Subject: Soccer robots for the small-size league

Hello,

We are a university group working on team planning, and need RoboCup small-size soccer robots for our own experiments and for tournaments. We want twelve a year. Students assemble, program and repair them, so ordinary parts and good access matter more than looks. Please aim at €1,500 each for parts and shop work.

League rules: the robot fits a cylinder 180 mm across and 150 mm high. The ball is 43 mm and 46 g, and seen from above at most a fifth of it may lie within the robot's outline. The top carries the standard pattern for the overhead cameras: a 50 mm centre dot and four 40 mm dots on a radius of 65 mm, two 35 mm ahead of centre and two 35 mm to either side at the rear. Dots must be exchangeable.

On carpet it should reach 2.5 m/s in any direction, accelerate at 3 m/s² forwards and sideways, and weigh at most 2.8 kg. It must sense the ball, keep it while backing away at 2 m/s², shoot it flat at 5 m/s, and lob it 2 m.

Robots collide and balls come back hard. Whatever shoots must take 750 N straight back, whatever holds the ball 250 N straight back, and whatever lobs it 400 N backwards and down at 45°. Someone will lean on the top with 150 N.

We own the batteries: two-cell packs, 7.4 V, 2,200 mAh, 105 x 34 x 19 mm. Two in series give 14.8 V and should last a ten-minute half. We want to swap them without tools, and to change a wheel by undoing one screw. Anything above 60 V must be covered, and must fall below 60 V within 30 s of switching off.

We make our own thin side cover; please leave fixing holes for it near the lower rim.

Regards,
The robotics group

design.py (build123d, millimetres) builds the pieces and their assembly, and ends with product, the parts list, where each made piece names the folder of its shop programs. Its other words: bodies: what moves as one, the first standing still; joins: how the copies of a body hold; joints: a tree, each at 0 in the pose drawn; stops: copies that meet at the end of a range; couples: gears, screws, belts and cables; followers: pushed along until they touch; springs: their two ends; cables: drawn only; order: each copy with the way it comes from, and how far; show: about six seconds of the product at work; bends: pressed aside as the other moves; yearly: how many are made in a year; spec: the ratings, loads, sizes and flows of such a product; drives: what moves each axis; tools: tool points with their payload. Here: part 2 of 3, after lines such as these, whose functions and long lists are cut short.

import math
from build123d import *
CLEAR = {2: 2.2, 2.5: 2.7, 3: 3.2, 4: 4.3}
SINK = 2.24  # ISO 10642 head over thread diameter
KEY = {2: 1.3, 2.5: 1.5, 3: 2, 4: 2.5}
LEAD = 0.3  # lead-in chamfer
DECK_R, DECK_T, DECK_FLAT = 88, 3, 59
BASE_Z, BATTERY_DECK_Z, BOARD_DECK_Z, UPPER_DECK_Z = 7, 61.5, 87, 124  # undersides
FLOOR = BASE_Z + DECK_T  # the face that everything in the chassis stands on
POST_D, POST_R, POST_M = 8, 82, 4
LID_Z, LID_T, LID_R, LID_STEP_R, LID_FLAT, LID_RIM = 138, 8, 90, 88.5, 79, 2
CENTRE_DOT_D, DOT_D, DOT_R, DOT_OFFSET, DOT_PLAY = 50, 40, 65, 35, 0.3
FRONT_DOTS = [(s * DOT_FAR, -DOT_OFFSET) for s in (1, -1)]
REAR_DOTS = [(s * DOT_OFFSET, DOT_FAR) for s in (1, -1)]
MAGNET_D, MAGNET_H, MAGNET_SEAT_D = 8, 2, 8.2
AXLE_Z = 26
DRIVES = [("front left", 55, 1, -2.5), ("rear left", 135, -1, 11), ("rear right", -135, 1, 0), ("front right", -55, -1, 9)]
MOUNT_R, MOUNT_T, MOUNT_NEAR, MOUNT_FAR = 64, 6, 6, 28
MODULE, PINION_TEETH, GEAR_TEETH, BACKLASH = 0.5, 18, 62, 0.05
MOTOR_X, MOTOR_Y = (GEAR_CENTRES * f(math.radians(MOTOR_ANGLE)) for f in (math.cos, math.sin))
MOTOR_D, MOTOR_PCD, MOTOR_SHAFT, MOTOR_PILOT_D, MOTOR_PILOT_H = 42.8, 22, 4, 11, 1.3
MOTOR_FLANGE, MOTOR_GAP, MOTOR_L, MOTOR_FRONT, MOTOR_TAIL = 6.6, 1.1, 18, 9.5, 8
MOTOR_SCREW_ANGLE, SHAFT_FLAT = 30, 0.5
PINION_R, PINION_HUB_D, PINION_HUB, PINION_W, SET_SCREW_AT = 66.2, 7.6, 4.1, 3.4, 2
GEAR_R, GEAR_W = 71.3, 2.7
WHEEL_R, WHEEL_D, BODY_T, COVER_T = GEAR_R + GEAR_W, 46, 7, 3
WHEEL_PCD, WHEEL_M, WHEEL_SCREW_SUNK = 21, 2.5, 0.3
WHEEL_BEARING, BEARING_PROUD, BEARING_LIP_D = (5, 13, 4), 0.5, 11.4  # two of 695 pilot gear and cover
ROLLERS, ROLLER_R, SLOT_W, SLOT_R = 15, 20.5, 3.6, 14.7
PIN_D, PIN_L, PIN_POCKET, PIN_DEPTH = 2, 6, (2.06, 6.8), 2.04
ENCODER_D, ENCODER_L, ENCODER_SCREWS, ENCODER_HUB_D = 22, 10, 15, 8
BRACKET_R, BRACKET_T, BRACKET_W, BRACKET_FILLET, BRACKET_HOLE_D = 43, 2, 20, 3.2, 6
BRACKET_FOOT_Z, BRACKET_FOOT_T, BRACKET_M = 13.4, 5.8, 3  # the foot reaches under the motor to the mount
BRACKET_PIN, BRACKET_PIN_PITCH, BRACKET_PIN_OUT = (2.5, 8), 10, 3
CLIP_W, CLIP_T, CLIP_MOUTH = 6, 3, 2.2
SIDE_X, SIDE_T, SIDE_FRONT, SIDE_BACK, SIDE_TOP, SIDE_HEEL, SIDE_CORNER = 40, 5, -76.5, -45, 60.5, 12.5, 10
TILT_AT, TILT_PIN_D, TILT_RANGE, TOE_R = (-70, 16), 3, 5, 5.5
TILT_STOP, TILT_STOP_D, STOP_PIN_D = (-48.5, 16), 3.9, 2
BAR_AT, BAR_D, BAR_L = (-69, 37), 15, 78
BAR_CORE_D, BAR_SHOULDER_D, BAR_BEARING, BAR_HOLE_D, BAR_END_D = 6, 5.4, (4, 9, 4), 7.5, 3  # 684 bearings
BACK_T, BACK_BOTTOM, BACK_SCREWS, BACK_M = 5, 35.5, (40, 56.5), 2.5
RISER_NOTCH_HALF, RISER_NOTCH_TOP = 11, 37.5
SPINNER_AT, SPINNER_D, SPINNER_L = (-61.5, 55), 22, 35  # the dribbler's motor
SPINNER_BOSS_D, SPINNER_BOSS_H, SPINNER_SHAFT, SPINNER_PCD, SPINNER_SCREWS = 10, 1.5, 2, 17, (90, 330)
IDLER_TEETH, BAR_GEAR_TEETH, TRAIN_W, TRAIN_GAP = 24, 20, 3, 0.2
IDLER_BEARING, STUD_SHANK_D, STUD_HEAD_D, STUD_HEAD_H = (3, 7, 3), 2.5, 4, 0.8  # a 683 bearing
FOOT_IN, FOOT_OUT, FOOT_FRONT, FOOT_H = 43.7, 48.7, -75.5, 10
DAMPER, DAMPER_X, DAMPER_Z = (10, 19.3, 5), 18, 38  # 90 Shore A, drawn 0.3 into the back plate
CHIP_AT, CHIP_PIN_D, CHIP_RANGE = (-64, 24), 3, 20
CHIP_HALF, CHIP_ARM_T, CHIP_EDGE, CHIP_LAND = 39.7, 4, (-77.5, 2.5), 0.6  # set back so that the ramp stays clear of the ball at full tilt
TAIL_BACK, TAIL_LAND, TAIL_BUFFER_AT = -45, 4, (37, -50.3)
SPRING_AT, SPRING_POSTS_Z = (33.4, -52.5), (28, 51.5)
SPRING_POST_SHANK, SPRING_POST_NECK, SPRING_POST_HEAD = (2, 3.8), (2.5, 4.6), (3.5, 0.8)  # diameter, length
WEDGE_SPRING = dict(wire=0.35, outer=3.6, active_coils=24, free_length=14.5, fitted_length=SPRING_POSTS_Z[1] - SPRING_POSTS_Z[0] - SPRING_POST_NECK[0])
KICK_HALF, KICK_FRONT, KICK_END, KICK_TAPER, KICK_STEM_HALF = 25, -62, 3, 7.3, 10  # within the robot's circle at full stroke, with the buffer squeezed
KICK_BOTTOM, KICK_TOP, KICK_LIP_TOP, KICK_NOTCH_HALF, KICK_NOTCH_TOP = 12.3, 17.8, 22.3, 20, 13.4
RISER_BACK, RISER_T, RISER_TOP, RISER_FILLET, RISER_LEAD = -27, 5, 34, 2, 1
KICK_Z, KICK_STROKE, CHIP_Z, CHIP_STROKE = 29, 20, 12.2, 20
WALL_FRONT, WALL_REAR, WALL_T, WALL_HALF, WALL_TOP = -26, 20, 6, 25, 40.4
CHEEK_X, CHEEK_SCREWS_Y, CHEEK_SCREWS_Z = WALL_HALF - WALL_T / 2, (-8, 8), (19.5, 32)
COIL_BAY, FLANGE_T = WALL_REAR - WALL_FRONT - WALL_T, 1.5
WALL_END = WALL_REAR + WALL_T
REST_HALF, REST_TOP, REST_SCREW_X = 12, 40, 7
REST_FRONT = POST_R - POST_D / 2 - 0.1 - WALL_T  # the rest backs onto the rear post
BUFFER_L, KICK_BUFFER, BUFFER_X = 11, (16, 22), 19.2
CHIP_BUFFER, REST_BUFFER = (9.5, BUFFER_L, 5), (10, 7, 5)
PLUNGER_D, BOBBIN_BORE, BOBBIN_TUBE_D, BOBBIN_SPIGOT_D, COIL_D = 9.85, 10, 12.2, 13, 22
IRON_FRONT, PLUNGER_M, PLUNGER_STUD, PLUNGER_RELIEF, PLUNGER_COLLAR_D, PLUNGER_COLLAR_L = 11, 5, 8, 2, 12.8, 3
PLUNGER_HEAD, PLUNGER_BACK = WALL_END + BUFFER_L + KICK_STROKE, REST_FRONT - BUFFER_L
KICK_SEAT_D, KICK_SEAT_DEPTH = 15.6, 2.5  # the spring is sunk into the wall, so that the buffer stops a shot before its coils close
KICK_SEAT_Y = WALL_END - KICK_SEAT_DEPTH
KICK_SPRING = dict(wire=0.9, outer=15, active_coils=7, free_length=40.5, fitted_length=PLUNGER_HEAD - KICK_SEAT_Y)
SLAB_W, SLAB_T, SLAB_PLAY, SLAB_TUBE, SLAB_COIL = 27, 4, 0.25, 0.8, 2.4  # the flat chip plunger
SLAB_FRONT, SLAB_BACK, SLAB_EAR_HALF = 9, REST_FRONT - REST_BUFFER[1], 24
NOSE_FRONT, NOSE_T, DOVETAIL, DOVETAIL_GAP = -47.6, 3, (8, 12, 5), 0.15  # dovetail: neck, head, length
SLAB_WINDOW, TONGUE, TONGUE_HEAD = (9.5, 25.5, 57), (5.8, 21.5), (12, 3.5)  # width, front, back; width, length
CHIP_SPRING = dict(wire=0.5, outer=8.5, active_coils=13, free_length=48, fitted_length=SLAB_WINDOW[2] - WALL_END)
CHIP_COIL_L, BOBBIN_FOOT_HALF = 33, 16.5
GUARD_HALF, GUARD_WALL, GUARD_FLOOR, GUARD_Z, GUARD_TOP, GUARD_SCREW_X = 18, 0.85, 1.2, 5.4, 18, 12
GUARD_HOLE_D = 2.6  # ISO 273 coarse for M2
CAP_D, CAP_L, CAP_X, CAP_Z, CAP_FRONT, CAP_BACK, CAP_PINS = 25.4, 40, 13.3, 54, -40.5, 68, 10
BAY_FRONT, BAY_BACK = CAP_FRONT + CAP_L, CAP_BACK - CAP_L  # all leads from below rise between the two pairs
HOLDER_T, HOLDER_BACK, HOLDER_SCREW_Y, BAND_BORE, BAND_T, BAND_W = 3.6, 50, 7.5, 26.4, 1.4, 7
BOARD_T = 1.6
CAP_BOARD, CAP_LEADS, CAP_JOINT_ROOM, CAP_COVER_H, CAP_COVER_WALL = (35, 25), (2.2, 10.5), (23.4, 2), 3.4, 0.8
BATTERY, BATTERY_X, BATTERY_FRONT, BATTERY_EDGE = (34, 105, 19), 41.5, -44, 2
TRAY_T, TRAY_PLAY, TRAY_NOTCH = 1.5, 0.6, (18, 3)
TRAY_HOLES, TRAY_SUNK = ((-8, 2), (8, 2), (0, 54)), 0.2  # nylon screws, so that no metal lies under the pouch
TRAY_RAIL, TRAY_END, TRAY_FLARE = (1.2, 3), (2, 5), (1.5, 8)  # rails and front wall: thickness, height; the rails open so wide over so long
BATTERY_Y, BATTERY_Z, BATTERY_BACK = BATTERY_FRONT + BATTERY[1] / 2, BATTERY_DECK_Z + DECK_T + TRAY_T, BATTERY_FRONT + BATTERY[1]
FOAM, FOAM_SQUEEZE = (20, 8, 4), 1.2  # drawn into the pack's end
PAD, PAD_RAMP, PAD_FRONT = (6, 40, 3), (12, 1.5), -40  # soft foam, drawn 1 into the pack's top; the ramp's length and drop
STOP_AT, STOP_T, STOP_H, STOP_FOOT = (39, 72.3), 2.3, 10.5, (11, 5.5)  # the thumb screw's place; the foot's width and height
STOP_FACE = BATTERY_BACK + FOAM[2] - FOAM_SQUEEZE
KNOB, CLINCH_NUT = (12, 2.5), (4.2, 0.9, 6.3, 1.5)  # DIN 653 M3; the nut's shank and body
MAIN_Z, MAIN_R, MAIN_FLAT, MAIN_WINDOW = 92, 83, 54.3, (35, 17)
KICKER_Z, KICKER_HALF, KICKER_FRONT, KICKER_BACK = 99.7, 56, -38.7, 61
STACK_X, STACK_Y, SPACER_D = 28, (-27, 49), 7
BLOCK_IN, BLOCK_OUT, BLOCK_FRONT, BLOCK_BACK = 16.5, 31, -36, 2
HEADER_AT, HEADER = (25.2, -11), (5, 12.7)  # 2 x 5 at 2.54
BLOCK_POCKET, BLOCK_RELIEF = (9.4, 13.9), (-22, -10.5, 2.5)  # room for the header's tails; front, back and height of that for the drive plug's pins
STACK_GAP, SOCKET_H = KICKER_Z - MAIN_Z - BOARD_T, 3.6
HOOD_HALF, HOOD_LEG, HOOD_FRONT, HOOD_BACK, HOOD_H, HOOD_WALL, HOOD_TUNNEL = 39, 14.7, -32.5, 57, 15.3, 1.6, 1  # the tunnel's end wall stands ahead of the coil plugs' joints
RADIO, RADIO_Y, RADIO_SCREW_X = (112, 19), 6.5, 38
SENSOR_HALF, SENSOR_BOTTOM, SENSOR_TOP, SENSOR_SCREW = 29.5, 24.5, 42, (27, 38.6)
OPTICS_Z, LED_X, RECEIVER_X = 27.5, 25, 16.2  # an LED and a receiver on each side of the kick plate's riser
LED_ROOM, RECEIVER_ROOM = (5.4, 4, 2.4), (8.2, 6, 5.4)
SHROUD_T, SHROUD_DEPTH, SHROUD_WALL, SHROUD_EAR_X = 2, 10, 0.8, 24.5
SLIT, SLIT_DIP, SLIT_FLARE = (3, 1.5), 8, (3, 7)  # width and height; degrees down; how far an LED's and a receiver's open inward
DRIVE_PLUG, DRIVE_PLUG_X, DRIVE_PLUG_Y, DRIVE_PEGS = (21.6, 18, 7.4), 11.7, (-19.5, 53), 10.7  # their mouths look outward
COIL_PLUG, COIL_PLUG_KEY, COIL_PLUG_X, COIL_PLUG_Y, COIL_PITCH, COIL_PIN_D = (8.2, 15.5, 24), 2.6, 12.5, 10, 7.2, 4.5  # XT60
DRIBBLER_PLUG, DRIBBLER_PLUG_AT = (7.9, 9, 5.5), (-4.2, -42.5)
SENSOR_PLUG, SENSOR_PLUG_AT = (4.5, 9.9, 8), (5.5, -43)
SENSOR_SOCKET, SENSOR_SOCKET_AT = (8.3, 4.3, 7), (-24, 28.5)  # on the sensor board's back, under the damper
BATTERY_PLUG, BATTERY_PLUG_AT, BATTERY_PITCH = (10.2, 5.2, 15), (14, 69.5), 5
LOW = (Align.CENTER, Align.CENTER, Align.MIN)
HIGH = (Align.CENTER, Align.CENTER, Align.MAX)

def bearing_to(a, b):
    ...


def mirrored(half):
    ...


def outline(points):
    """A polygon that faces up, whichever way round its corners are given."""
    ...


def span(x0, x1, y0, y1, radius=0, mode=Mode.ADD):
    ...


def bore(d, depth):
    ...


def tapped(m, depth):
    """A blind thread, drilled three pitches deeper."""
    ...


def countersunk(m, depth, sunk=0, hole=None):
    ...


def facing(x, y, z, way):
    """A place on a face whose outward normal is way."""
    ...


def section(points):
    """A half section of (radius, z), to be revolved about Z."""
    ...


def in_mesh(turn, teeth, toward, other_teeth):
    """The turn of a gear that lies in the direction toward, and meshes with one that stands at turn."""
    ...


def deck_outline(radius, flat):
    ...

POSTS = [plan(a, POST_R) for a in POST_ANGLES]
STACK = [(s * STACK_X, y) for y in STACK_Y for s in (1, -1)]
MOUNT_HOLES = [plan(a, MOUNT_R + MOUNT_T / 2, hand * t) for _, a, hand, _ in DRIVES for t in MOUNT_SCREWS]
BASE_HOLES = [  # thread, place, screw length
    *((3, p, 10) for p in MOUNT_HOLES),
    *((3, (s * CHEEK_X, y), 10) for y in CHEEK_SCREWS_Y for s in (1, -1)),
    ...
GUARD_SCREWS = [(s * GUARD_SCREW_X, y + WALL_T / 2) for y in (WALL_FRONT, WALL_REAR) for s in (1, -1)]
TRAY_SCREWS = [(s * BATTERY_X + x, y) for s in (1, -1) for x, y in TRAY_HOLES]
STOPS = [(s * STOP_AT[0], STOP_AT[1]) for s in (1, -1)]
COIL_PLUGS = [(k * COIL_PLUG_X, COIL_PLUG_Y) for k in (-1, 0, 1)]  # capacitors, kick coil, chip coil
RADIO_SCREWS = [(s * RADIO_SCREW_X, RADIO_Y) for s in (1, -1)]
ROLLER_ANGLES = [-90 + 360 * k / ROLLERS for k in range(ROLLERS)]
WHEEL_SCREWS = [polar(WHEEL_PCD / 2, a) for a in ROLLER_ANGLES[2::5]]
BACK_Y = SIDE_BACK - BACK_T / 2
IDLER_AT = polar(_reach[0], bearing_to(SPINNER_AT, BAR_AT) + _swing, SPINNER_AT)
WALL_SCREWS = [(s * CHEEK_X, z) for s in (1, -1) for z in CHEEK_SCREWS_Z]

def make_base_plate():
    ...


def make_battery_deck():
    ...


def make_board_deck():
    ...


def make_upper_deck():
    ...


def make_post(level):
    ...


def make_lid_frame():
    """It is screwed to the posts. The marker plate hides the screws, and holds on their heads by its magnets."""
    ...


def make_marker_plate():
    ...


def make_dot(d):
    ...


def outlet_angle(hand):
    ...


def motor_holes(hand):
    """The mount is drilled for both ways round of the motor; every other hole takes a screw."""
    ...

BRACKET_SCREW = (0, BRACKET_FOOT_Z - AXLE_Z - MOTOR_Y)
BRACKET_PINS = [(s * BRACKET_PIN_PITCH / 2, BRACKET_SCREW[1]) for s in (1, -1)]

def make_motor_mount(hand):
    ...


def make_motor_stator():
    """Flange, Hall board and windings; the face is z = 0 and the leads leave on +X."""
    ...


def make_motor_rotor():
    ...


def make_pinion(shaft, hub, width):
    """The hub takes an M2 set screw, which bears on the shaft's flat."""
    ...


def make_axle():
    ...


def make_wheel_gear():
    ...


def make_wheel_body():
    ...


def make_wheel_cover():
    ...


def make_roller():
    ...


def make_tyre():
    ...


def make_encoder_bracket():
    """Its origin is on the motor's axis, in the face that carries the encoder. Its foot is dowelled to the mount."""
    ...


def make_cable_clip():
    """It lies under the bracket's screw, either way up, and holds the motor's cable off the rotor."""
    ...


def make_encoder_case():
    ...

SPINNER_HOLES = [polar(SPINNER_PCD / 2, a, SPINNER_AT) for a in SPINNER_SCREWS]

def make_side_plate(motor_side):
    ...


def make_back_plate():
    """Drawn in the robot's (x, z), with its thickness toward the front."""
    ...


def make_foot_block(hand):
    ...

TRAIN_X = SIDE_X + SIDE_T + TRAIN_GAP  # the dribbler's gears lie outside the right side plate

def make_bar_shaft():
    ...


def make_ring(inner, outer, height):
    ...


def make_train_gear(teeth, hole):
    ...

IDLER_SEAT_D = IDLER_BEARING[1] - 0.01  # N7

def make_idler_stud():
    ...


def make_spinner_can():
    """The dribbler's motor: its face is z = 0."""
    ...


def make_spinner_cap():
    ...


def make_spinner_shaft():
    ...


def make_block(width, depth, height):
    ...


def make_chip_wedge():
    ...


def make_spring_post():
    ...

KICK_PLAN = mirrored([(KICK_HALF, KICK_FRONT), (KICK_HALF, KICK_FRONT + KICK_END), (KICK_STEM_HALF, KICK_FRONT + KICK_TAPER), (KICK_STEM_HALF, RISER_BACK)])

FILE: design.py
def make_kick_plate():
    """The notch underneath rides on the chip nose, which keeps the plate level."""
    with BuildPart() as part:
        with BuildSketch(Plane.XY.offset(KICK_BOTTOM)) as top:
            Polygon(*KICK_PLAN, align=None)
            fillet(top.vertices().filter_by(lambda v: abs(v.Y - KICK_FRONT - KICK_TAPER) < 0.01), 4.5)
        extrude(amount=KICK_TOP - KICK_BOTTOM)
        with BuildSketch(Plane.XY.offset(KICK_TOP)):  # this lip meets the ball at its centre
            span(-KICK_HALF, KICK_HALF, KICK_FRONT, KICK_FRONT + KICK_END)
        extrude(amount=KICK_LIP_TOP - KICK_TOP)
        with BuildSketch(Plane.XY.offset(KICK_TOP)):
            span(-KICK_STEM_HALF, KICK_STEM_HALF, RISER_BACK - RISER_T, RISER_BACK)
        extrude(amount=RISER_TOP - KICK_TOP)
        fillet(part.edges().filter_by(Axis.X).sort_by_distance((0, RISER_BACK - RISER_T, KICK_TOP))[0], RISER_FILLET)
        with BuildSketch(Plane.XY.offset(KICK_BOTTOM)):
            span(-KICK_NOTCH_HALF, KICK_NOTCH_HALF, KICK_FRONT, RISER_BACK)
        extrude(amount=KICK_NOTCH_TOP - KICK_BOTTOM, mode=Mode.SUBTRACT)
        chamfer(part.edges().filter_by(Axis.X).sort_by_distance((0, RISER_BACK, KICK_NOTCH_TOP))[0], RISER_LEAD)  # rides up onto the nose
        with Locations(facing(0, RISER_BACK - RISER_T, KICK_Z, (0, -1, 0))):
            countersunk(4, RISER_T)
    return part.part


SLOT_SIZE = (SLAB_W + 2 * SLAB_PLAY, SLAB_T + 2 * SLAB_PLAY)
TUBE_SIZE = tuple(v + 2 * SLAB_TUBE for v in SLOT_SIZE)
WINDING_SIZE = tuple(v + 2 * SLAB_COIL for v in TUBE_SIZE)


def kicker_wall_sketch():
    with BuildSketch() as wall:
        span(-WALL_HALF, WALL_HALF, FLOOR, WALL_TOP)
        span(-BOBBIN_FOOT_HALF - 0.25, BOBBIN_FOOT_HALF + 0.25, FLOOR - 5, CHIP_Z + TUBE_SIZE[1] / 2 + 0.2, 1.6, mode=Mode.SUBTRACT)
    return wall.sketch


def make_kicker_wall():
    """Drawn in the robot's (x, z). Both walls are alike; the rear one seats the kick spring."""
    with BuildPart() as part:
        extrude(kicker_wall_sketch(), WALL_T)
        with Locations((0, KICK_Z)):
            Hole(BOBBIN_SPIGOT_D / 2)
        with Locations(facing(0, KICK_Z, 0, (0, 0, -1))):
            bore(KICK_SEAT_D, KICK_SEAT_DEPTH)
        with Locations(*WALL_SCREWS):
            Hole(CLEAR[3] / 2)
    return part.part


CHEEK_HOLES = [  # place in the robot's (y, z), outward normal, depth of the thread
    *(((y, z), (s, 0, 0), 7.5) for y, s in ((WALL_REAR - COIL_BAY, -1), (WALL_REAR, 1)) for z in CHEEK_SCREWS_Z),
    *(((y, FLOOR), (0, -1, 0), 8.5) for y in CHEEK_SCREWS_Y),
    ((HOLDER_SCREW_Y, WALL_TOP), (0, 1, 0), 7.5),
]


def make_kicker_cheek():
    """It takes the plungers' blows from the rear wall down into the base."""
    with BuildPart() as part:
        with BuildSketch():
            span(WALL_REAR - COIL_BAY, WALL_REAR, FLOOR, WALL_TOP)
        extrude(amount=WALL_T)
        for place, normal, depth in CHEEK_HOLES:
            with Locations(facing(*place, WALL_T / 2, normal)):
                tapped(3, depth)
    return part.part


def make_plunger_rest():
    with BuildPart() as part:
        with BuildSketch():
            span(-REST_HALF, REST_HALF, FLOOR, REST_TOP)
        extrude(amount=WALL_T)
        with Locations(*(facing(s * REST_SCREW_X, FLOOR, WALL_T / 2, (0, -1, 0)) for s in (1, -1))):
            tapped(3, 8.5)
    return part.part


def kick_bobbin_profile():
    spigot, flange, tube = BOBBIN_SPIGOT_D / 2 - 0.04, COIL_D / 2, BOBBIN_TUBE_D / 2
    half = [(spigot - LEAD, COIL_BAY / 2 + WALL_T), (spigot, COIL_BAY / 2 + WALL_T - LEAD), (spigot, COIL_BAY / 2), (flange, COIL_BAY / 2), (flange, COIL_BAY / 2 - FLANGE_T), (tube, COIL_BAY / 2 - FLANGE_T)]
    return [(0, -half[0][1]), *((r, -z) for r, z in half), *half[::-1], (0, half[0][1])]


def make_kick_bobbin():
    with BuildPart() as part:
        revolve(section(kick_bobbin_profile()), Axis.Z)
        Hole(BOBBIN_BORE / 2)
    return part.part


def make_chip_bobbin():
    """Its ends stand on the base plate, and the walls hold them down; Z looks forward."""
    with BuildPart() as part:
        with BuildSketch():
            RectangleRounded(*WINDING_SIZE, 2)
        extrude(amount=COIL_BAY / 2, both=True)
        with BuildSketch(Plane.XY.offset(COIL_BAY / 2 - FLANGE_T)):  # winding space
            Rectangle(*WINDING_SIZE)
            RectangleRounded(*TUBE_SIZE, 1, mode=Mode.SUBTRACT)
        extrude(amount=-CHIP_COIL_L, mode=Mode.SUBTRACT)
        with BuildSketch(Plane.XY.offset(COIL_BAY / 2), Plane.XY.offset(-COIL_BAY / 2 - WALL_T)) as foot:
            span(-BOBBIN_FOOT_HALF, BOBBIN_FOOT_HALF, FLOOR - CHIP_Z, TUBE_SIZE[1] / 2)
            fillet(foot.vertices().group_by(Axis.Y)[-1], 1.5)
        extrude(amount=WALL_T)
        Box(*SLOT_SIZE, COIL_BAY + 2 * WALL_T, mode=Mode.SUBTRACT)
    return part.part


def make_chip_coil():
    with BuildPart() as part:
        with BuildSketch():
            RectangleRounded(*WINDING_SIZE, 1 + SLAB_COIL)
            RectangleRounded(*TUBE_SIZE, 1, mode=Mode.SUBTRACT)
        extrude(amount=-CHIP_COIL_L)
    return part.part


def make_coil_guard():
    """It shuts in the chip coil from below, and stands between the winding and the edges of the base plate's window."""
    with BuildPart() as part:
        with BuildSketch(Plane.XY.offset(GUARD_Z)):
            span(-GUARD_HALF, GUARD_HALF, WALL_FRONT, WALL_END, 2)
        extrude(amount=BASE_Z - GUARD_Z)
        with BuildSketch(Plane.XY.offset(BASE_Z)):
            span(-GUARD_HALF, GUARD_HALF, WALL_REAR - COIL_BAY + 0.3, WALL_REAR - 0.3)
        extrude(amount=GUARD_TOP - BASE_Z)
        with BuildSketch(Plane.XY.offset(GUARD_Z + GUARD_FLOOR)):
            span(GUARD_WALL - GUARD_HALF, GUARD_HALF - GUARD_WALL, WALL_REAR - COIL_BAY - 0.3, WALL_REAR + 0.3)
        extrude(amount=GUARD_TOP, mode=Mode.SUBTRACT)
        with Locations(*(facing(x, y, GUARD_Z, (0, 0, -1)) for x, y in GUARD_SCREWS)):
            countersunk(2, BASE_Z - GUARD_Z, hole=GUARD_HOLE_D)
    return part.part


def kick_plunger_profile():
    r, m, head, end = PLUNGER_D / 2, PLUNGER_M / 2, PLUNGER_HEAD - IRON_FRONT, PLUNGER_BACK - IRON_FRONT
    collar, rim = head - PLUNGER_COLLAR_L, KICK_BUFFER[1] / 2
    return [(0, -PLUNGER_STUD), (m - 0.6, -PLUNGER_STUD), (m, 0.6 - PLUNGER_STUD), (m, -PLUNGER_RELIEF), (m - 0.6, -PLUNGER_RELIEF), (m - 0.6, 0), (r - LEAD, 0), (r, LEAD), (r, collar), (PLUNGER_COLLAR_D / 2, collar),
            (PLUNGER_COLLAR_D / 2, head), (rim, head), (rim, end), (0, end)]


def make_kick_plunger():
    with BuildPart() as part:
        revolve(section(kick_plunger_profile()), Axis.Z)
    return part.part


def make_kick_buffer():
    return make_ring(*KICK_BUFFER, BUFFER_L)


ROD_L = IRON_FRONT - RISER_BACK


def make_kick_rod():
    with BuildPart() as part:
        Cylinder(PLUNGER_D / 2, ROD_L, align=LOW)
        chamfer(part.edges().filter_by(GeomType.CIRCLE), LEAD)
        with Locations((0, 0, ROD_L)):
            tapped(PLUNGER_M, PLUNGER_STUD + 2)
        with Locations(facing(0, 0, 0, (0, 0, -1))):
            tapped(4, 9)
    return part.part


def dovetail(play=0):
    neck, head, length = DOVETAIL
    return [(neck / 2 + play, SLAB_FRONT), (head / 2 + play, SLAB_FRONT - length - play)]


def make_chip_plunger():
    """The return spring lies in the window, and its tongue's head in the notches; the ears end the stroke."""
    with BuildPart() as part:
        with BuildSketch():
            ears, (width, front, back) = WALL_END + BUFFER_L + CHIP_STROKE, SLAB_WINDOW
            Polygon(*outline(mirrored([*dovetail()[::-1], (SLAB_W / 2, SLAB_FRONT), (SLAB_W / 2, ears), (SLAB_EAR_HALF, ears), (SLAB_EAR_HALF, SLAB_BACK)])), align=None)
            span(-width / 2, width / 2, front, back, mode=Mode.SUBTRACT)
            half = TONGUE_HEAD[0] / 2 + DOVETAIL_GAP
            span(-half, half, back - DOVETAIL_GAP, back + TONGUE_HEAD[1], mode=Mode.SUBTRACT)
        extrude(amount=SLAB_T)
    return part.part


def make_spring_tongue():
    """It guides the chip spring, and is laid into the plunger with it."""
    back = SLAB_WINDOW[2]
    with BuildPart() as part:
        with BuildSketch():
            span(-TONGUE_HEAD[0] / 2, TONGUE_HEAD[0] / 2, back, back + TONGUE_HEAD[1])
            span(-TONGUE[0] / 2, TONGUE[0] / 2, back - TONGUE[1], back)
        extrude(amount=SLAB_T)
    return part.part


def make_chip_nose():
    with BuildPart() as part:
        with BuildSketch():
            Polygon(*outline(mirrored([(SLAB_W / 2 - 1, NOSE_FRONT), (SLAB_W / 2, NOSE_FRONT + 2), (SLAB_W / 2, SLAB_FRONT), *dovetail(DOVETAIL_GAP)])), align=None)
        extrude(amount=NOSE_T)
    return part.part


def make_spring(wire, outer, fitted_length, **_):
    return make_ring(outer - 2 * wire, outer, fitted_length)


# ================================================================ electrics
HOLDER_SCREWS = [(s * CHEEK_X, HOLDER_SCREW_Y) for s in (1, -1)]
BANDS = (BAY_FRONT - BAND_W, BAY_BACK)
BAND_Z = CAP_Z + (BAND_BORE - CAP_D) / 2 - 0.1  # the cans lie in the bottom of their bores, on a bed of glue


def make_capacitor_holder():
    """It is filled and soldered on the bench, and screwed to the cheeks beside the boards."""
    cans, high = CAP_Z - WALL_TOP, BAND_Z - WALL_TOP
    bores = [(s * CAP_X, high) for s in (1, -1)]
    with BuildPart() as part:
        with BuildSketch():
            span(-WALL_HALF, WALL_HALF, WALL_FRONT, HOLDER_BACK, 2)
            span(-CAP_BOARD[0] / 2 - 0.5, CAP_BOARD[0] / 2 + 0.5, BAY_FRONT, BAY_BACK, mode=Mode.SUBTRACT)
        extrude(amount=HOLDER_T)
        with BuildSketch(*(Plane.XZ.offset(-y - BAND_W) for y in BANDS)):
            with Locations(*bores):
                Circle(BAND_BORE / 2 + BAND_T)
            span(-CAP_X, CAP_X, 0, cans + CAP_JOINT_ROOM[0] / 2 + BAND_T)
            span(-BAND_BORE, BAND_BORE, -BAND_T, 0, mode=Mode.SUBTRACT)
        extrude(amount=BAND_W)
        with BuildSketch(Plane.XZ.offset(-BAY_FRONT), Plane.XZ.offset(-CAP_BACK)):
            with Locations(*bores):
                Circle(BAND_BORE / 2)
            span(-CAP_X, CAP_X, high - 5, high + 5)  # no thin web between the two
        extrude(amount=CAP_L, mode=Mode.SUBTRACT)
        with BuildSketch(Plane.XZ.offset(-BAY_FRONT), Plane.XZ.offset(-BAY_BACK - CAP_JOINT_ROOM[1])):  # the leads' joints lie under the bands
            with Locations((0, cans)):
                Rectangle(2 * CAP_X, CAP_JOINT_ROOM[0])
        extrude(amount=CAP_JOINT_ROOM[1], mode=Mode.SUBTRACT)
        with BuildSketch(Plane.XZ.offset(-HOLDER_BACK)):  # room for the kick buffer to bulge
            with Locations((0, KICK_Z - WALL_TOP)):
                Circle(KICK_BUFFER[1] / 2 + 1.5)
        extrude(amount=HOLDER_BACK - WALL_END, mode=Mode.SUBTRACT)
        with Locations(*HOLDER_SCREWS):
            Hole(CLEAR[3] / 2)
    return part.part


def make_capacitor():
    """Snap-in can; it stands on its board at z = 0."""
    with BuildPart() as part:
        Cylinder(CAP_D / 2, CAP_L, align=LOW)
        fillet(part.edges().filter_by(GeomType.CIRCLE), 1)
    return part.part


def make_terminal_cover():
    """It shuts in the capacitors' pins on the back of their board."""
    with BuildPart() as part:
        Box(*CAP_BOARD, CAP_COVER_H, align=LOW)
        Box(*(size - 2 * CAP_COVER_WALL for size in CAP_BOARD), CAP_COVER_H - CAP_COVER_WALL, align=LOW, mode=Mode.SUBTRACT)
        with GridLocations(2 * CAP_LEADS[0], 2 * CAP_LEADS[1], 2, 2):
            Hole(1.1)
    return part.part


def make_battery_tray():
    """The pack slides in from behind, between two rails that are higher than its headroom, up to the front wall."""
    rail, wall = TRAY_RAIL[0], TRAY_END[0]
    half, flare = BATTERY[0] / 2 + TRAY_PLAY, BATTERY_BACK - TRAY_FLARE[1]
    flank = lambda x, front: mirrored([(x, front), (x, flare), (x + TRAY_FLARE[0], BATTERY_BACK)])
    with BuildPart() as part:
        with BuildSketch():
            Polygon(*flank(half + rail, BATTERY_FRONT - wall), align=None)
        extrude(amount=TRAY_T + TRAY_RAIL[1])
        with BuildSketch():
            span(-half - rail, half + rail, BATTERY_FRONT - wall, BATTERY_FRONT)
        extrude(amount=TRAY_T + TRAY_END[1])
        with BuildSketch(Plane.XY.offset(TRAY_T)):
            Polygon(*flank(half, BATTERY_FRONT), align=None)
        extrude(amount=TRAY_END[1], mode=Mode.SUBTRACT)
        with BuildSketch():  # this tongue keeps the stop from turning
            span(-BATTERY[0] / 2, BATTERY[0] / 2, BATTERY_BACK, STOP_FACE - 0.2)
        extrude(amount=TRAY_T)
        with BuildSketch():  # the dribbler's fork tilts back under the wall, and the capacitors' bands pass under the inner rail
            span(-TRAY_NOTCH[0] / 2, TRAY_NOTCH[0] / 2, BATTERY_FRONT - wall, BATTERY_FRONT + TRAY_NOTCH[1])
            with Locations(*((s * (half + rail), y + BAND_W / 2) for s in (1, -1) for y in BANDS)):
                Rectangle(2 * (rail + TRAY_PLAY), BAND_W + 1)
        extrude(amount=TRAY_T + 0.3, mode=Mode.SUBTRACT)
        with Locations(*((*p, TRAY_T) for p in TRAY_HOLES)):
            countersunk(2, TRAY_T, TRAY_SUNK)
    return part.part


def make_battery_stop():
    """Its foam presses the pack against the tray's front wall; the origin is the thumb screw's place."""
    face = STOP_FACE - STOP_AT[1]
    with BuildPart() as part:
        with BuildSketch():
            Circle(STOP_FOOT[0] / 2)
            span(-STOP_FOOT[0] / 2, STOP_FOOT[0] / 2, face, 0)
        extrude(amount=STOP_FOOT[1])
        with BuildSketch():
            span(-FOAM[0] / 2, FOAM[0] / 2, face, face + STOP_T)
        extrude(amount=STOP_H)
        Hole(CLEAR[3] / 2)
    return part.part


def make_battery_pad():
    """Drawn in the robot's (y, z). It hangs under the board deck; the pack runs under its ramp, and is held down."""
    width, length, height = PAD
    with BuildPart() as part:
        with BuildSketch():
            Polygon((0, 0), (0, -height), (length - PAD_RAMP[0], -height), (length, PAD_RAMP[1] - height), (length, 0), align=None)
        extrude(amount=width)
    return part.part


def make_battery():
    with BuildPart() as part:
        Box(*BATTERY, align=LOW)
        fillet(part.edges().filter_by(Axis.Y), BATTERY_EDGE)
    return part.part


def make_main_board():
    with BuildPart() as part:
        with BuildSketch():
            add(deck_outline(MAIN_R, MAIN_FLAT))
            with Locations(*POSTS):
                Circle(POST_D / 2 + 0.5, mode=Mode.SUBTRACT)
            with Locations((0, COIL_PLUG_Y)):
                RectangleRounded(*MAIN_WINDOW, 1, mode=Mode.SUBTRACT)
        extrude(amount=BOARD_T)
        with Locations(*STACK):
            Hole(CLEAR[3] / 2)
        with Locations(*((s * DRIVE_PLUG_X, y) for y in DRIVE_PLUG_Y for s in (1, -1))), GridLocations(DRIVE_PEGS, 0, 2, 1):
            Hole(1.5)
        with Locations(*((s * BATTERY_PLUG_AT[0], BATTERY_PLUG_AT[1]) for s in (1, -1))), GridLocations(BATTERY_PITCH, 0, 2, 1):
            Hole(0.9)
    return part.part


def make_kicker_board():
    with BuildPart() as part:
        with BuildSketch():
            span(-KICKER_HALF, KICKER_HALF, KICKER_FRONT, KICKER_BACK)
        extrude(amount=BOARD_T)
        with Locations(*STACK):
            Hole(CLEAR[3] / 2)
        with Locations(*COIL_PLUGS), GridLocations(0, COIL_PITCH, 1, 2):
            Hole(COIL_PIN_D / 2)
    return part.part


def make_coil_plug():
    """The minus pin's end, at -y, is bevelled as a key."""
    with BuildPart() as part:
        Box(*COIL_PLUG, align=LOW)
        chamfer(part.edges().filter_by(Axis.Z).group_by(Axis.Y)[0], COIL_PLUG_KEY)
    return part.part


def make_radio_board():
    with BuildPart() as part:
        Box(*RADIO, BOARD_T, align=LOW)
        with Locations(*((x, 0) for x, _ in RADIO_SCREWS)):
            Hole(CLEAR[2.5] / 2)
    return part.part


def make_sensor_board():
    """Drawn in the robot's (x, z); it looks at the ball from under the bar."""
    with BuildPart() as part:
        with BuildSketch():
            span(-SENSOR_HALF, SENSOR_HALF, SENSOR_BOTTOM, SENSOR_TOP)
            span(-RISER_NOTCH_HALF, RISER_NOTCH_HALF, SENSOR_BOTTOM - 5, RISER_NOTCH_TOP - 1, 1, mode=Mode.SUBTRACT)
        extrude(amount=BOARD_T)
        with Locations(*((s * SENSOR_SCREW[0], SENSOR_SCREW[1]) for s in (1, -1))):
            Hole(CLEAR[2] / 2)
    return part.part


def make_sensor_shroud():
    """Drawn in the robot's (x, z). Its slits aim the LEDs under the bar and over the kick plate, and keep their light off the receivers."""
    half, deep, dip = RECEIVER_ROOM[1] / 2 + SHROUD_WALL, RECEIVER_ROOM[2] + SHROUD_WALL, math.radians(SLIT_DIP)
    mouth, lip = OPTICS_Z - (SHROUD_DEPTH - LED_ROOM[2]) * math.tan(dip), SLIT[1] / 2 + 1.5 * SHROUD_WALL
    block = [(OPTICS_Z - half, 0), (OPTICS_Z + half, 0), (OPTICS_Z + half, deep), (mouth + lip, SHROUD_DEPTH), (mouth - lip, SHROUD_DEPTH), (OPTICS_Z - half, deep)]
    optics = [(s * x, room, -s * flare) for s in (1, -1) for x, room, flare in zip((LED_X, RECEIVER_X), (LED_ROOM, RECEIVER_ROOM), SLIT_FLARE)]
    inner = RECEIVER_X - RECEIVER_ROOM[0] / 2 - SHROUD_WALL
    with BuildPart() as part:
        with BuildSketch():
            span(-SENSOR_HALF, SENSOR_HALF, OPTICS_Z, SENSOR_TOP)
            span(-SHROUD_EAR_X, SHROUD_EAR_X, OPTICS_Z, RISER_NOTCH_TOP, mode=Mode.SUBTRACT)
        extrude(amount=SHROUD_T)
        for start, end in ((-SENSOR_HALF, -inner), (inner, SENSOR_HALF)):
            with BuildSketch(Plane.YZ.offset(start)):
                Polygon(*block, align=None)
            extrude(amount=end - start)
        for x, room, flare in optics:
            with Locations((x, OPTICS_Z)):
                Box(*room, align=LOW, mode=Mode.SUBTRACT)
            with BuildSketch(Plane(origin=(x, OPTICS_Z, LED_ROOM[2]), x_dir=(1, 0, 0), z_dir=(0, -math.cos(dip), -math.sin(dip)))):
                start, end, w = room[2] - LED_ROOM[2] - 0.3, SHROUD_DEPTH - LED_ROOM[2] + 0.3, SLIT[0] / 2
                Polygon((-w, start), (w, start), (w + max(flare, 0), end), (min(flare, 0) - w, end), align=None)
            extrude(amount=SLIT[1] / 2, both=True, mode=Mode.SUBTRACT)
        with Locations(*((s * SENSOR_SCREW[0], SENSOR_SCREW[1]) for s in (1, -1))):
            Hole(CLEAR[2] / 2)
    return part.part


def make_capacitor_board():
    with BuildPart() as part:
        Box(*CAP_BOARD, BOARD_T, align=LOW)
        with GridLocations(2 * CAP_X, CAP_PINS, 2, 2):
            Hole(1)
    return part.part


def make_connector_block(hand):
    """It spaces the two boards, clear of all solder joints."""
    with BuildPart() as part:
        with BuildSketch():
            span(hand * BLOCK_IN, hand * BLOCK_OUT, BLOCK_FRONT, BLOCK_BACK)
            with Locations((hand * HEADER_AT[0], HEADER_AT[1])):
                Rectangle(*BLOCK_POCKET, mode=Mode.SUBTRACT)
        extrude(amount=STACK_GAP)
        with BuildSketch():
            span(hand * BLOCK_IN, hand * (HEADER_AT[0] - BLOCK_POCKET[0] / 2 + 0.5), *BLOCK_RELIEF[:2])
        extrude(amount=BLOCK_RELIEF[2], mode=Mode.SUBTRACT)
        with Locations((hand * STACK_X, STACK_Y[0])):
            Hole(CLEAR[3] / 2)
    return part.part


def make_kicker_hood():
    """Its closed rear chamber covers the parts that carry the capacitors' voltage; their joints under the board are sealed with silicone."""
    with BuildPart() as part:
        inside, leg, room = HOOD_HALF - HOOD_WALL, HOOD_HALF - HOOD_LEG, HOOD_H - HOOD_WALL
        with BuildSketch():
            span(-HOOD_HALF, HOOD_HALF, HOOD_FRONT, HOOD_BACK)
        extrude(amount=HOOD_H)
        with BuildSketch():
            span(-inside, inside, HOOD_TUNNEL + HOOD_WALL, HOOD_BACK - HOOD_WALL, 1)
            for s in (1, -1):
                span(s * (STACK_X - 4), s * HOOD_HALF, STACK_Y[1] - 3.5, HOOD_BACK, mode=Mode.SUBTRACT)  # screw bosses
                span(s * (leg + HOOD_WALL), s * inside, STACK_Y[0] + 4, HOOD_TUNNEL, 1)  # hollow legs
            span(-leg, leg, HOOD_FRONT, HOOD_TUNNEL)
        extrude(amount=room, mode=Mode.SUBTRACT)
        with Locations(*(facing(x, y, 0, (0, 0, -1)) for x, y in STACK)):
            bore(4, 7)  # heat-set inserts
    return part.part


# ================================================================ standard parts
def make_screw(standard, m, length):
    with BuildPart() as part:
        r, tip = m / 2, 0.1 * m
        shank = [(0, -length), (r - tip, -length), (r, tip - length)]
        if standard == "ISO10642":
            top, head = 0, [(r, r - SINK * r), (SINK * r, 0)]
        elif standard == "ISO4762":
            top, rim = m, {2: 1.9, 2.5: 2.25, 3: 2.75}[m]
            head = [(r, 0), (rim, 0), (rim, top - 0.2), (rim - 0.2, top)]
        elif standard == "ISO7380":
            top, rim = 0.56 * m, 0.94 * m
            head = [(r, 0), (rim, 0), (rim, 0.2 * top), (0.8 * rim, 0.65 * top), (0.45 * rim, top)]
        else:
            top, head = 0, [(r, 0)]
        revolve(section([*shank, *head, (0, top)]), Axis.Z)
        with BuildSketch(Plane.XY.offset(top)):
            RegularPolygon({"ISO4762": KEY[m] + 0.1 * m + 0.1, "ISO4026": 0.9}.get(standard, KEY[m]) / 2, 6, major_radius=False)
        extrude(amount=-0.42 * m, mode=Mode.SUBTRACT)
    return part.part


def make_dowel(d, length, edge=None):
    with BuildPart() as part:
        Cylinder(d / 2, length, align=LOW)
        chamfer(part.edges().filter_by(GeomType.CIRCLE), edge or d / 10)
    return part.part


def make_lock_nut(m, flats, hexagon, height):
    with BuildPart() as part:
        with BuildSketch():
            RegularPolygon(flats / 2, 6, major_radius=False)
        extrude(amount=hexagon)
        Cylinder(0.45 * flats, height, align=LOW)
        Hole(m / 2)
    return part.part


def make_thumb_screw(m, length):
    """The rim's knurl is not drawn"""
    r, rim, top = m / 2, KNOB[0] / 2, KNOB[1]
    with BuildPart() as part:
        revolve(section([(0, -length), (r - LEAD, -length), (r, LEAD - length), (r, 0), (rim - LEAD, 0), (rim, LEAD), (rim, top - LEAD), (rim - LEAD, top), (0, top)]), Axis.Z)
    return part.part


def make_clinch_nut(m):
    shank, deep, body, high = CLINCH_NUT
    with BuildPart() as part:
        Cylinder(body / 2, high, align=LOW)
        Cylinder(shank / 2, deep, align=HIGH)
        Hole(m / 2)
    return part.part


def make_insert(m, length):
    with BuildPart() as part:
        Cylinder(m / 2 + 0.5, length, align=HIGH)
        Hole(m / 2)
    return part.part


def make_bearing_ring(sizes, outer):
    hole, outside, width = sizes
    shoulder = hole + 0.32 * (outside - hole)
    return make_ring(shoulder + 0.3, outside, width) if outer else make_ring(hole, shoulder, width)


# ================================================================ places
def side(x, at=(0, 0), turn=0):
    """A frame at x whose X and Y are the robot's y and z."""
    return Location(Plane.YZ.offset(x)) * Pos(*at) * Rot(0, 0, turn)


def across(y, x=0, z=0):
    """A frame at y whose X and Y are the robot's x and z, and whose Z looks forward."""
    return Pos(x, y, z) * Rot(90, 0, 0)


FLIP = Rot(180, 0, 0)  # Z is turned round, X stays
AXLES = [Rot(0, 0, angle) * across(0, 0, AXLE_Z) for _, angle, _, _ in DRIVES]
HANDS = [hand for _, _, hand, _ in DRIVES]
WHEELS = [axle * Rot(0, 0, drive[3]) for axle, drive in zip(AXLES, DRIVES)]
MOTORS = [axle * Pos(hand * MOTOR_X, MOTOR_Y) for axle, hand in zip(AXLES, HANDS)]
STATORS = [motor * Pos(0, 0, MOUNT_R) * Rot(0, 0, outlet_angle(hand)) for motor, hand in zip(MOTORS, HANDS)]
ROTORS = [motor * Rot(0, 0, in_mesh(turn, GEAR_TEETH, bearing_to((0, 0), (hand * MOTOR_X, MOTOR_Y)), PINION_TEETH)) for motor, (_, _, hand, turn) in zip(MOTORS, DRIVES)]
CLIPS = [motor * Pos(*BRACKET_SCREW, BRACKET_R - CLIP_T / 2) * Rot(0, 90 + 90 * hand, 0) * Pos(0, 0, -CLIP_T / 2) for motor, hand in zip(MOTORS, HANDS)]
ROLLER_PLACES = [wheel * Rot(0, 0, a) * Pos(ROLLER_R, 0, WHEEL_R + BODY_T - PIN_D / 2) * Rot(90, 0, 0) for wheel in WHEELS for a in ROLLER_ANGLES]
WHEEL_BEARINGS = [axle * Pos(0, 0, WHEEL_R - BEARING_PROUD + k * WHEEL_BEARING[2]) for axle in AXLES for k in (0, 1)]
AXLE_END = WHEEL_R + BODY_T + BEARING_PROUD

IDLER_TURN = in_mesh(0, BAR_GEAR_TEETH, bearing_to(BAR_AT, IDLER_AT), IDLER_TEETH)
SPINNER = side(-SIDE_X, SPINNER_AT) * Rot(0, 180, 0)  # its shaft points to -x
SPINNER_ROTOR = side(-SIDE_X, SPINNER_AT, in_mesh(IDLER_TURN, IDLER_TEETH, bearing_to(IDLER_AT, SPINNER_AT), PINION_TEETH)) * FLIP
SPINNER_HUB = SIDE_T + TRAIN_GAP - SPINNER_BOSS_H - 0.1
BAR_BEARINGS = [side(SIDE_X, BAR_AT), side(-SIDE_X - BAR_BEARING[2], BAR_AT)]
IDLER = side(-TRAIN_X - TRAIN_W, IDLER_AT, IDLER_TURN)
PIVOT_END, SENSOR_FACE = SIDE_X + SIDE_T - 0.3, SIDE_BACK - BACK_T - BOARD_T
SPRING_POSTS = [facing(CHIP_HALF - CHIP_ARM_T, SPRING_AT[1], SPRING_POSTS_Z[0], (-1, 0, 0)), across(SIDE_BACK - BACK_T, SPRING_AT[0], SPRING_POSTS_Z[1])]
SPRING_FOOT = SPRING_POSTS_Z[0] + SPRING_POST_NECK[0] / 2
COILS_Y = (WALL_FRONT + WALL_END) / 2
CAP_BOARDS = [across(BAY_FRONT + BOARD_T, 0, CAP_Z), across(BAY_BACK - BOARD_T, 0, CAP_Z) * Rot(0, 180, 0)]
BATTERY_FLOOR = BATTERY_DECK_Z + DECK_T
MAIN_TOP, KICKER_TOP, UPPER_TOP, LID_TOP = MAIN_Z + BOARD_T, KICKER_Z + BOARD_T, UPPER_DECK_Z + DECK_T, LID_Z + LID_T
BOTH = (1, -1)

def set_screw(rotor, flat, length):
    return rotor * Pos(flat + length, 0, SET_SCREW_AT) * Rot(0, 90, 0)


def under_base(m, length):
    return [Pos(*place, BASE_Z) * FLIP for size, place, long in BASE_HOLES if (size, long) == (m, length)]


def copies(piece, places):
    return [place * piece for place in places]


if __name__ == "__main__":
    sunk_m3x10 = make_screw("ISO10642", 3, 10)
    sunk_m2x8 = make_screw("ISO10642", 2, 8)
    chip_buffer = make_block(*CHIP_BUFFER)
    dot = make_dot(DOT_D)
    assembly = Compound(children=[
        Pos(0, 0, BASE_Z) * make_base_plate(),  # Base plate-1
        Pos(0, 0, BATTERY_DECK_Z) * make_battery_deck(),  # Battery deck-1
        Pos(0, 0, BOARD_DECK_Z) * make_board_deck(),  # Board deck-1
        Pos(0, 0, UPPER_DECK_Z) * make_upper_deck(),  # Upper deck-1
        *copies(make_post("lower"), [Pos(*p, FLOOR) for p in POSTS]),  # Lower post
        *copies(make_post("middle"), [Pos(*p, BATTERY_FLOOR) for p in POSTS]),  # Middle post
        *copies(make_post("upper"), [Pos(*p, BOARD_DECK_Z + DECK_T) for p in POSTS]),  # Upper post
        *copies(make_post("top"), [Pos(*p, UPPER_TOP) for p in POSTS]),  # Top post
        Pos(0, 0, LID_Z) * make_lid_frame(),  # Lid frame-1
        *copies(sunk_m3x10, [Pos(*p, LID_TOP - MAGNET_H) for p in POSTS]),  # Lid screw
        *copies(make_dowel(MAGNET_D, MAGNET_H, 0.15), [Pos(*p, LID_TOP - MAGNET_H) for p in POSTS]),  # Magnet
        Pos(0, 0, LID_TOP) * make_marker_plate(),  # Marker plate-1
        Pos(0, 0, LID_TOP) * make_dot(CENTRE_DOT_D),  # Team dot-1
        *copies(dot, [Pos(*p, LID_TOP) for p in FRONT_DOTS]),  # Green dot
        *copies(dot, [Pos(*p, LID_TOP) for p in REAR_DOTS]),  # Magenta dot
        *copies(sunk_m3x10, under_base(3, 10)),  # Base screw
        *copies(sunk_m2x8, under_base(2, 8)),  # Foot screw
        *copies(make_screw("ISO10642", POST_M, 10), under_base(POST_M, 10)),  # Post screw
        *copies(sunk_m3x10, [Pos(*p, BATTERY_FLOOR) for p in MOUNT_HOLES]),  # Deck screw

        *copies(make_motor_mount(1), [axle * Pos(0, 0, MOUNT_R) for axle in AXLES[::2]]),  # Motor mount A
        *copies(make_motor_mount(-1), [axle * Pos(0, 0, MOUNT_R) for axle in AXLES[1::2]]),  # Motor mount B
        *copies(make_motor_stator(), STATORS),  # Drive stator
        *copies(make_motor_rotor(), [rotor * Pos(0, 0, MOUNT_R) for rotor in ROTORS]),  # Drive rotor
        *copies(sunk_m3x10, [axle * Pos(*p, MOUNT_R + MOUNT_T) for axle, hand in zip(AXLES, HANDS) for p in motor_holes(hand)[::2]]),  # Motor screw
        *copies(make_pinion(MOTOR_SHAFT, PINION_HUB, PINION_W), [rotor * Pos(0, 0, PINION_R) for rotor in ROTORS]),  # Drive pinion
        *copies(make_screw("ISO4026", 2, 2), [set_screw(rotor * Pos(0, 0, PINION_R), MOTOR_SHAFT / 2 - SHAFT_FLAT, 2) for rotor in ROTORS]),  # Pinion set screw
        *copies(make_encoder_bracket(), [motor * Pos(0, 0, BRACKET_R) for motor in MOTORS]),  # Encoder bracket
        *copies(make_dowel(*BRACKET_PIN), [motor * Pos(*p, MOUNT_R - BRACKET_PIN_OUT) for motor in MOTORS for p in BRACKET_PINS]),  # Bracket pin
        *copies(make_cable_clip(), CLIPS),  # Cable clip
        *copies(make_screw("ISO4762", BRACKET_M, 30), [motor * Pos(*BRACKET_SCREW, BRACKET_R - CLIP_T) * FLIP for motor in MOTORS]),  # Bracket screw
        *copies(make_encoder_case(), [motor * Pos(0, 0, BRACKET_R) for motor in MOTORS]),  # Encoder case
        *copies(make_ring(MOTOR_SHAFT, ENCODER_HUB_D, 4), [rotor * Pos(0, 0, MOUNT_R - MOTOR_L - MOTOR_TAIL) for rotor in ROTORS]),  # Encoder disc
        *copies(make_screw("ISO10642", 2, 6), [motor * Pos(0, s * ENCODER_SCREWS / 2, BRACKET_R + BRACKET_T) for motor in MOTORS for s in BOTH]),  # Encoder screw
        *copies(make_axle(), [axle * Pos(0, 0, MOUNT_R + MOUNT_T) for axle in AXLES]),  # Axle
        *copies(make_bearing_ring(WHEEL_BEARING, False), WHEEL_BEARINGS),  # Wheel bearing inner
        *copies(make_bearing_ring(WHEEL_BEARING, True), WHEEL_BEARINGS),  # Wheel bearing outer
        *copies(make_ring(2.7, 6, 0.5), [axle * Pos(0, 0, AXLE_END) for axle in AXLES]),  # Axle washer
        *copies(make_screw("ISO4762", 2.5, 6), [axle * Pos(0, 0, AXLE_END + 0.5) for axle in AXLES]),  # Axle screw
        *copies(make_wheel_gear(), [wheel * Pos(0, 0, GEAR_R) for wheel in WHEELS]),  # Wheel gear
        *copies(make_wheel_body(), [wheel * Pos(0, 0, WHEEL_R) for wheel in WHEELS]),  # Wheel body
        *copies(make_wheel_cover(), [wheel * Pos(0, 0, WHEEL_R + BODY_T) for wheel in WHEELS]),  # Wheel cover
        *copies(make_screw("ISO10642", WHEEL_M, 12), [wheel * Pos(*p, GEAR_R + WHEEL_SCREW_SUNK) * FLIP for wheel in WHEELS for p in WHEEL_SCREWS]),  # Wheel screw
        *copies(make_roller(), ROLLER_PLACES),  # Roller
        *copies(make_tyre(), ROLLER_PLACES),  # Tyre
        *copies(make_dowel(PIN_D, PIN_L), [place * Pos(0, 0, -PIN_L / 2) for place in ROLLER_PLACES]),  # Roller pin

        Pos(0, 0, FLOOR) * make_foot_block(1),  # Left foot block-1
        Pos(0, 0, FLOOR) * make_foot_block(-1),  # Right foot block-1
        *copies(make_dowel(TILT_PIN_D, 8), [side(x, TILT_AT) for x in (FOOT_OUT - 8.5, 0.5 - FOOT_OUT)]),  # Tilt pin
        *copies(make_dowel(STOP_PIN_D, 8), [side(x, TILT_STOP) for x in (FOOT_OUT - 8, -FOOT_OUT)]),  # Tilt stop pin
        side(SIDE_X) * make_side_plate(False),  # Left side plate-1
        side(-SIDE_X - SIDE_T) * make_side_plate(True),  # Right side plate-1
        across(SIDE_BACK) * make_back_plate(),  # Back plate-1
        *copies(make_screw("ISO7380", BACK_M, 10), [facing(s * (SIDE_X + SIDE_T), BACK_Y, z, (s, 0, 0)) for s in BOTH for z in BACK_SCREWS]),  # Side screw
        *copies(make_bearing_ring(BAR_BEARING, False), BAR_BEARINGS),  # Bar bearing inner
        *copies(make_bearing_ring(BAR_BEARING, True), BAR_BEARINGS),  # Bar bearing outer
        side(0, BAR_AT) * make_bar_shaft(),  # Bar shaft-1
        side(-BAR_L / 2, BAR_AT) * make_ring(BAR_CORE_D, BAR_D, BAR_L),  # Dribbler bar-1
        side(-TRAIN_X - TRAIN_W, BAR_AT) * make_train_gear(BAR_GEAR_TEETH, BAR_END_D),  # Bar gear-1
        IDLER * make_train_gear(IDLER_TEETH, IDLER_SEAT_D),  # Idler gear-1
        IDLER * make_bearing_ring(IDLER_BEARING, False),  # Idler bearing inner-1
        IDLER * make_bearing_ring(IDLER_BEARING, True),  # Idler bearing outer-1
        side(-TRAIN_X, IDLER_AT) * make_ring(IDLER_BEARING[0], STUD_HEAD_D, TRAIN_GAP),  # Idler shim-1
        side(-SIDE_X - SIDE_T, IDLER_AT) * FLIP * make_idler_stud(),  # Idler stud-1
        SPINNER * make_spinner_can(),  # Dribbler motor-1
        SPINNER * Pos(0, 0, -SPINNER_L) * make_spinner_cap(),  # Dribbler motor cap-1
        SPINNER_ROTOR * make_spinner_shaft(),  # Dribbler rotor-1
        SPINNER_ROTOR * Pos(0, 0, SPINNER_BOSS_H + 0.1) * make_pinion(SPINNER_SHAFT, SPINNER_HUB, TRAIN_W),  # Dribbler pinion-1
        set_screw(SPINNER_ROTOR * Pos(0, 0, SPINNER_BOSS_H + 0.1), (SPINNER_SHAFT - SHAFT_FLAT) / 2, 3) * make_screw("ISO4026", 2, 3),  # Dribbler set screw-1
        *copies(sunk_m2x8, [facing(-SIDE_X - SIDE_T, y, z, (-1, 0, 0)) for y, z in SPINNER_HOLES]),  # Dribbler motor screw
        across(SIDE_BACK - BACK_T) * make_sensor_board(),  # Ball sensor board-1
        across(SIDE_BACK - BACK_T, *SENSOR_SOCKET_AT) * FLIP * make_block(*SENSOR_SOCKET),  # Sensor socket-1
        across(SENSOR_FACE) * make_sensor_shroud(),  # Sensor shroud-1
        *copies(make_screw("ISO4762", 2, 8), [across(SENSOR_FACE - SHROUD_T, s * SENSOR_SCREW[0], SENSOR_SCREW[1]) for s in BOTH]),  # Sensor screw
        *copies(make_block(*DAMPER), [Pos(s * DAMPER_X, WALL_FRONT - DAMPER[1] / 2, DAMPER_Z - DAMPER[2] / 2) for s in BOTH]),  # Damper

        make_chip_wedge(),  # Chip wedge-1
        *copies(make_dowel(CHIP_PIN_D, 8), [side(x, CHIP_AT) for x in (PIVOT_END - 8, -PIVOT_END)]),  # Chip pin
        *copies(make_spring_post(), SPRING_POSTS),  # Spring post
        Pos(*SPRING_AT, SPRING_FOOT) * make_spring(**WEDGE_SPRING),  # Wedge spring-1
        *copies(make_kicker_wall(), [across(y + WALL_T) for y in (WALL_FRONT, WALL_REAR)]),  # Kicker wall
        *copies(make_kicker_cheek(), [side(s * CHEEK_X - WALL_T / 2) for s in BOTH]),  # Kicker cheek
        *copies(make_screw("ISO4762", 3, 12), [facing(x, y, z, (0, s, 0)) for y, s in ((WALL_FRONT, -1), (WALL_END, 1)) for x, z in WALL_SCREWS]),  # Wall screw
        across(COILS_Y, 0, KICK_Z) * make_kick_bobbin(),  # Kick bobbin-1
        across(WALL_REAR - FLANGE_T, 0, KICK_Z) * make_ring(BOBBIN_TUBE_D, COIL_D, COIL_BAY - 2 * FLANGE_T),  # Kick coil-1
        across(IRON_FRONT, 0, KICK_Z) * FLIP * make_kick_plunger(),  # Kick plunger-1
        across(RISER_BACK, 0, KICK_Z) * FLIP * make_kick_rod(),  # Kick rod-1
        make_kick_plate(),  # Kick plate-1
        across(RISER_BACK - RISER_T, 0, KICK_Z) * make_screw("ISO10642", 4, 12),  # Kick plate screw-1
        across(KICK_SEAT_Y, 0, KICK_Z) * FLIP * make_spring(**KICK_SPRING),  # Kick spring-1
        *copies(make_kick_buffer(), [across(y, 0, KICK_Z) * FLIP for y in (WALL_END, PLUNGER_BACK)]),  # Kick buffer
        across(COILS_Y, 0, CHIP_Z) * make_chip_bobbin(),  # Chip bobbin-1
        across(WALL_REAR - COIL_BAY + FLANGE_T, 0, CHIP_Z) * make_chip_coil(),  # Chip coil-1
        make_coil_guard(),  # Coil guard-1
        *copies(make_screw("ISO10642", 2, 4), [Pos(*p, GUARD_Z) * FLIP for p in GUARD_SCREWS]),  # Guard screw
        Pos(0, 0, CHIP_Z - SLAB_T / 2) * make_chip_plunger(),  # Chip plunger-1
        Pos(0, 0, CHIP_Z - SLAB_T / 2) * make_chip_nose(),  # Chip nose-1
        Pos(0, 0, CHIP_Z - SLAB_T / 2) * make_spring_tongue(),  # Spring tongue-1
        across(WALL_END, 0, CHIP_Z) * FLIP * make_spring(**CHIP_SPRING),  # Chip spring-1
        *copies(chip_buffer, [Pos(s * BUFFER_X, WALL_END + BUFFER_L / 2, FLOOR + 0.1) for s in BOTH]),  # Chip buffer
        *copies(chip_buffer, [Pos(s * TAIL_BUFFER_AT[0] - CHIP_BUFFER[2] / 2, TAIL_BUFFER_AT[1], FLOOR + CHIP_BUFFER[0] / 2) * Rot(0, 90, 0) for s in BOTH]),  # Chip buffer
        Pos(0, REST_FRONT - REST_BUFFER[1] / 2, FLOOR + 0.1) * make_block(*REST_BUFFER),  # Rest buffer-1
        across(REST_FRONT + WALL_T) * make_plunger_rest(),  # Plunger rest-1

        Pos(0, 0, WALL_TOP) * make_capacitor_holder(),  # Capacitor holder-1
        *copies(make_screw("ISO7380", 3, 10), [Pos(*p, WALL_TOP + HOLDER_T) for p in HOLDER_SCREWS]),  # Holder screw
        *copies(make_capacitor(), [board * Pos(s * CAP_X, 0, BOARD_T) for board in CAP_BOARDS for s in BOTH]),  # Capacitor
        *copies(make_capacitor_board(), CAP_BOARDS),  # Capacitor board
        *copies(make_terminal_cover(), [board * FLIP for board in CAP_BOARDS]),  # Terminal cover
        *copies(make_battery_tray(), [Pos(s * BATTERY_X, 0, BATTERY_FLOOR) for s in BOTH]),  # Battery tray
        *copies(make_screw("ISO10642", 2, 4), [Pos(*p, BATTERY_Z - TRAY_SUNK) for p in TRAY_SCREWS]),  # Tray screw
        *copies(make_battery(), [Pos(s * BATTERY_X, BATTERY_Y, BATTERY_Z) for s in BOTH]),  # Battery
        *copies(make_battery_stop(), [Pos(*p, BATTERY_FLOOR) for p in STOPS]),  # Battery stop
        *copies(make_block(*FOAM), [across(STOP_FACE, x, BATTERY_FLOOR + STOP_H - FOAM[1] / 2) for x, _ in STOPS]),  # Battery foam
        *copies(make_battery_pad(), [side(s * BATTERY_X - PAD[0] / 2, (PAD_FRONT, BOARD_DECK_Z)) for s in BOTH]),  # Battery pad
        *copies(make_thumb_screw(3, 10), [Pos(*p, BATTERY_FLOOR + STOP_FOOT[1]) for p in STOPS]),  # Thumb screw
        *copies(make_clinch_nut(3), [Pos(*p, BATTERY_DECK_Z) * FLIP for p in STOPS]),  # Deck nut
        *copies(make_ring(CLEAR[3], SPACER_D, MAIN_Z - BOARD_DECK_Z - DECK_T), [Pos(*p, BOARD_DECK_Z + DECK_T) for p in STACK]),  # Short spacer
        Pos(0, 0, MAIN_Z) * make_main_board(),  # Main board-1
        Pos(0, 0, MAIN_TOP) * make_connector_block(1),  # Left connector block-1
        Pos(0, 0, MAIN_TOP) * make_connector_block(-1),  # Right connector block-1
        *copies(make_ring(CLEAR[3], SPACER_D, STACK_GAP), [Pos(*p, MAIN_TOP) for p in STACK[2:]]),  # Long spacer
        *copies(make_block(*HEADER, SOCKET_H), [Pos(s * HEADER_AT[0], HEADER_AT[1], MAIN_TOP) for s in BOTH]),  # Stack socket
        *copies(make_block(*HEADER, STACK_GAP - SOCKET_H), [Pos(s * HEADER_AT[0], HEADER_AT[1], MAIN_TOP + SOCKET_H) for s in BOTH]),  # Stack header
        Pos(0, 0, KICKER_Z) * make_kicker_board(),  # Kicker board-1
        Pos(0, 0, KICKER_TOP) * make_kicker_hood(),  # Kicker hood-1
        *copies(make_insert(3, 4), [Pos(*p, KICKER_TOP) * FLIP for p in STACK]),  # Hood insert
        *copies(make_screw("ISO10642", 3, 20), [Pos(*p, BOARD_DECK_Z) * FLIP for p in STACK]),  # Stack screw
        *copies(make_block(*DRIVE_PLUG), [Pos(s * DRIVE_PLUG_X, y, MAIN_Z) * FLIP for y in DRIVE_PLUG_Y for s in BOTH]),  # Drive plug
        Pos(*DRIBBLER_PLUG_AT, MAIN_Z) * FLIP * make_block(*DRIBBLER_PLUG),  # Dribbler plug-1
        Pos(*SENSOR_PLUG_AT, MAIN_Z) * FLIP * make_block(*SENSOR_PLUG),  # Sensor plug-1
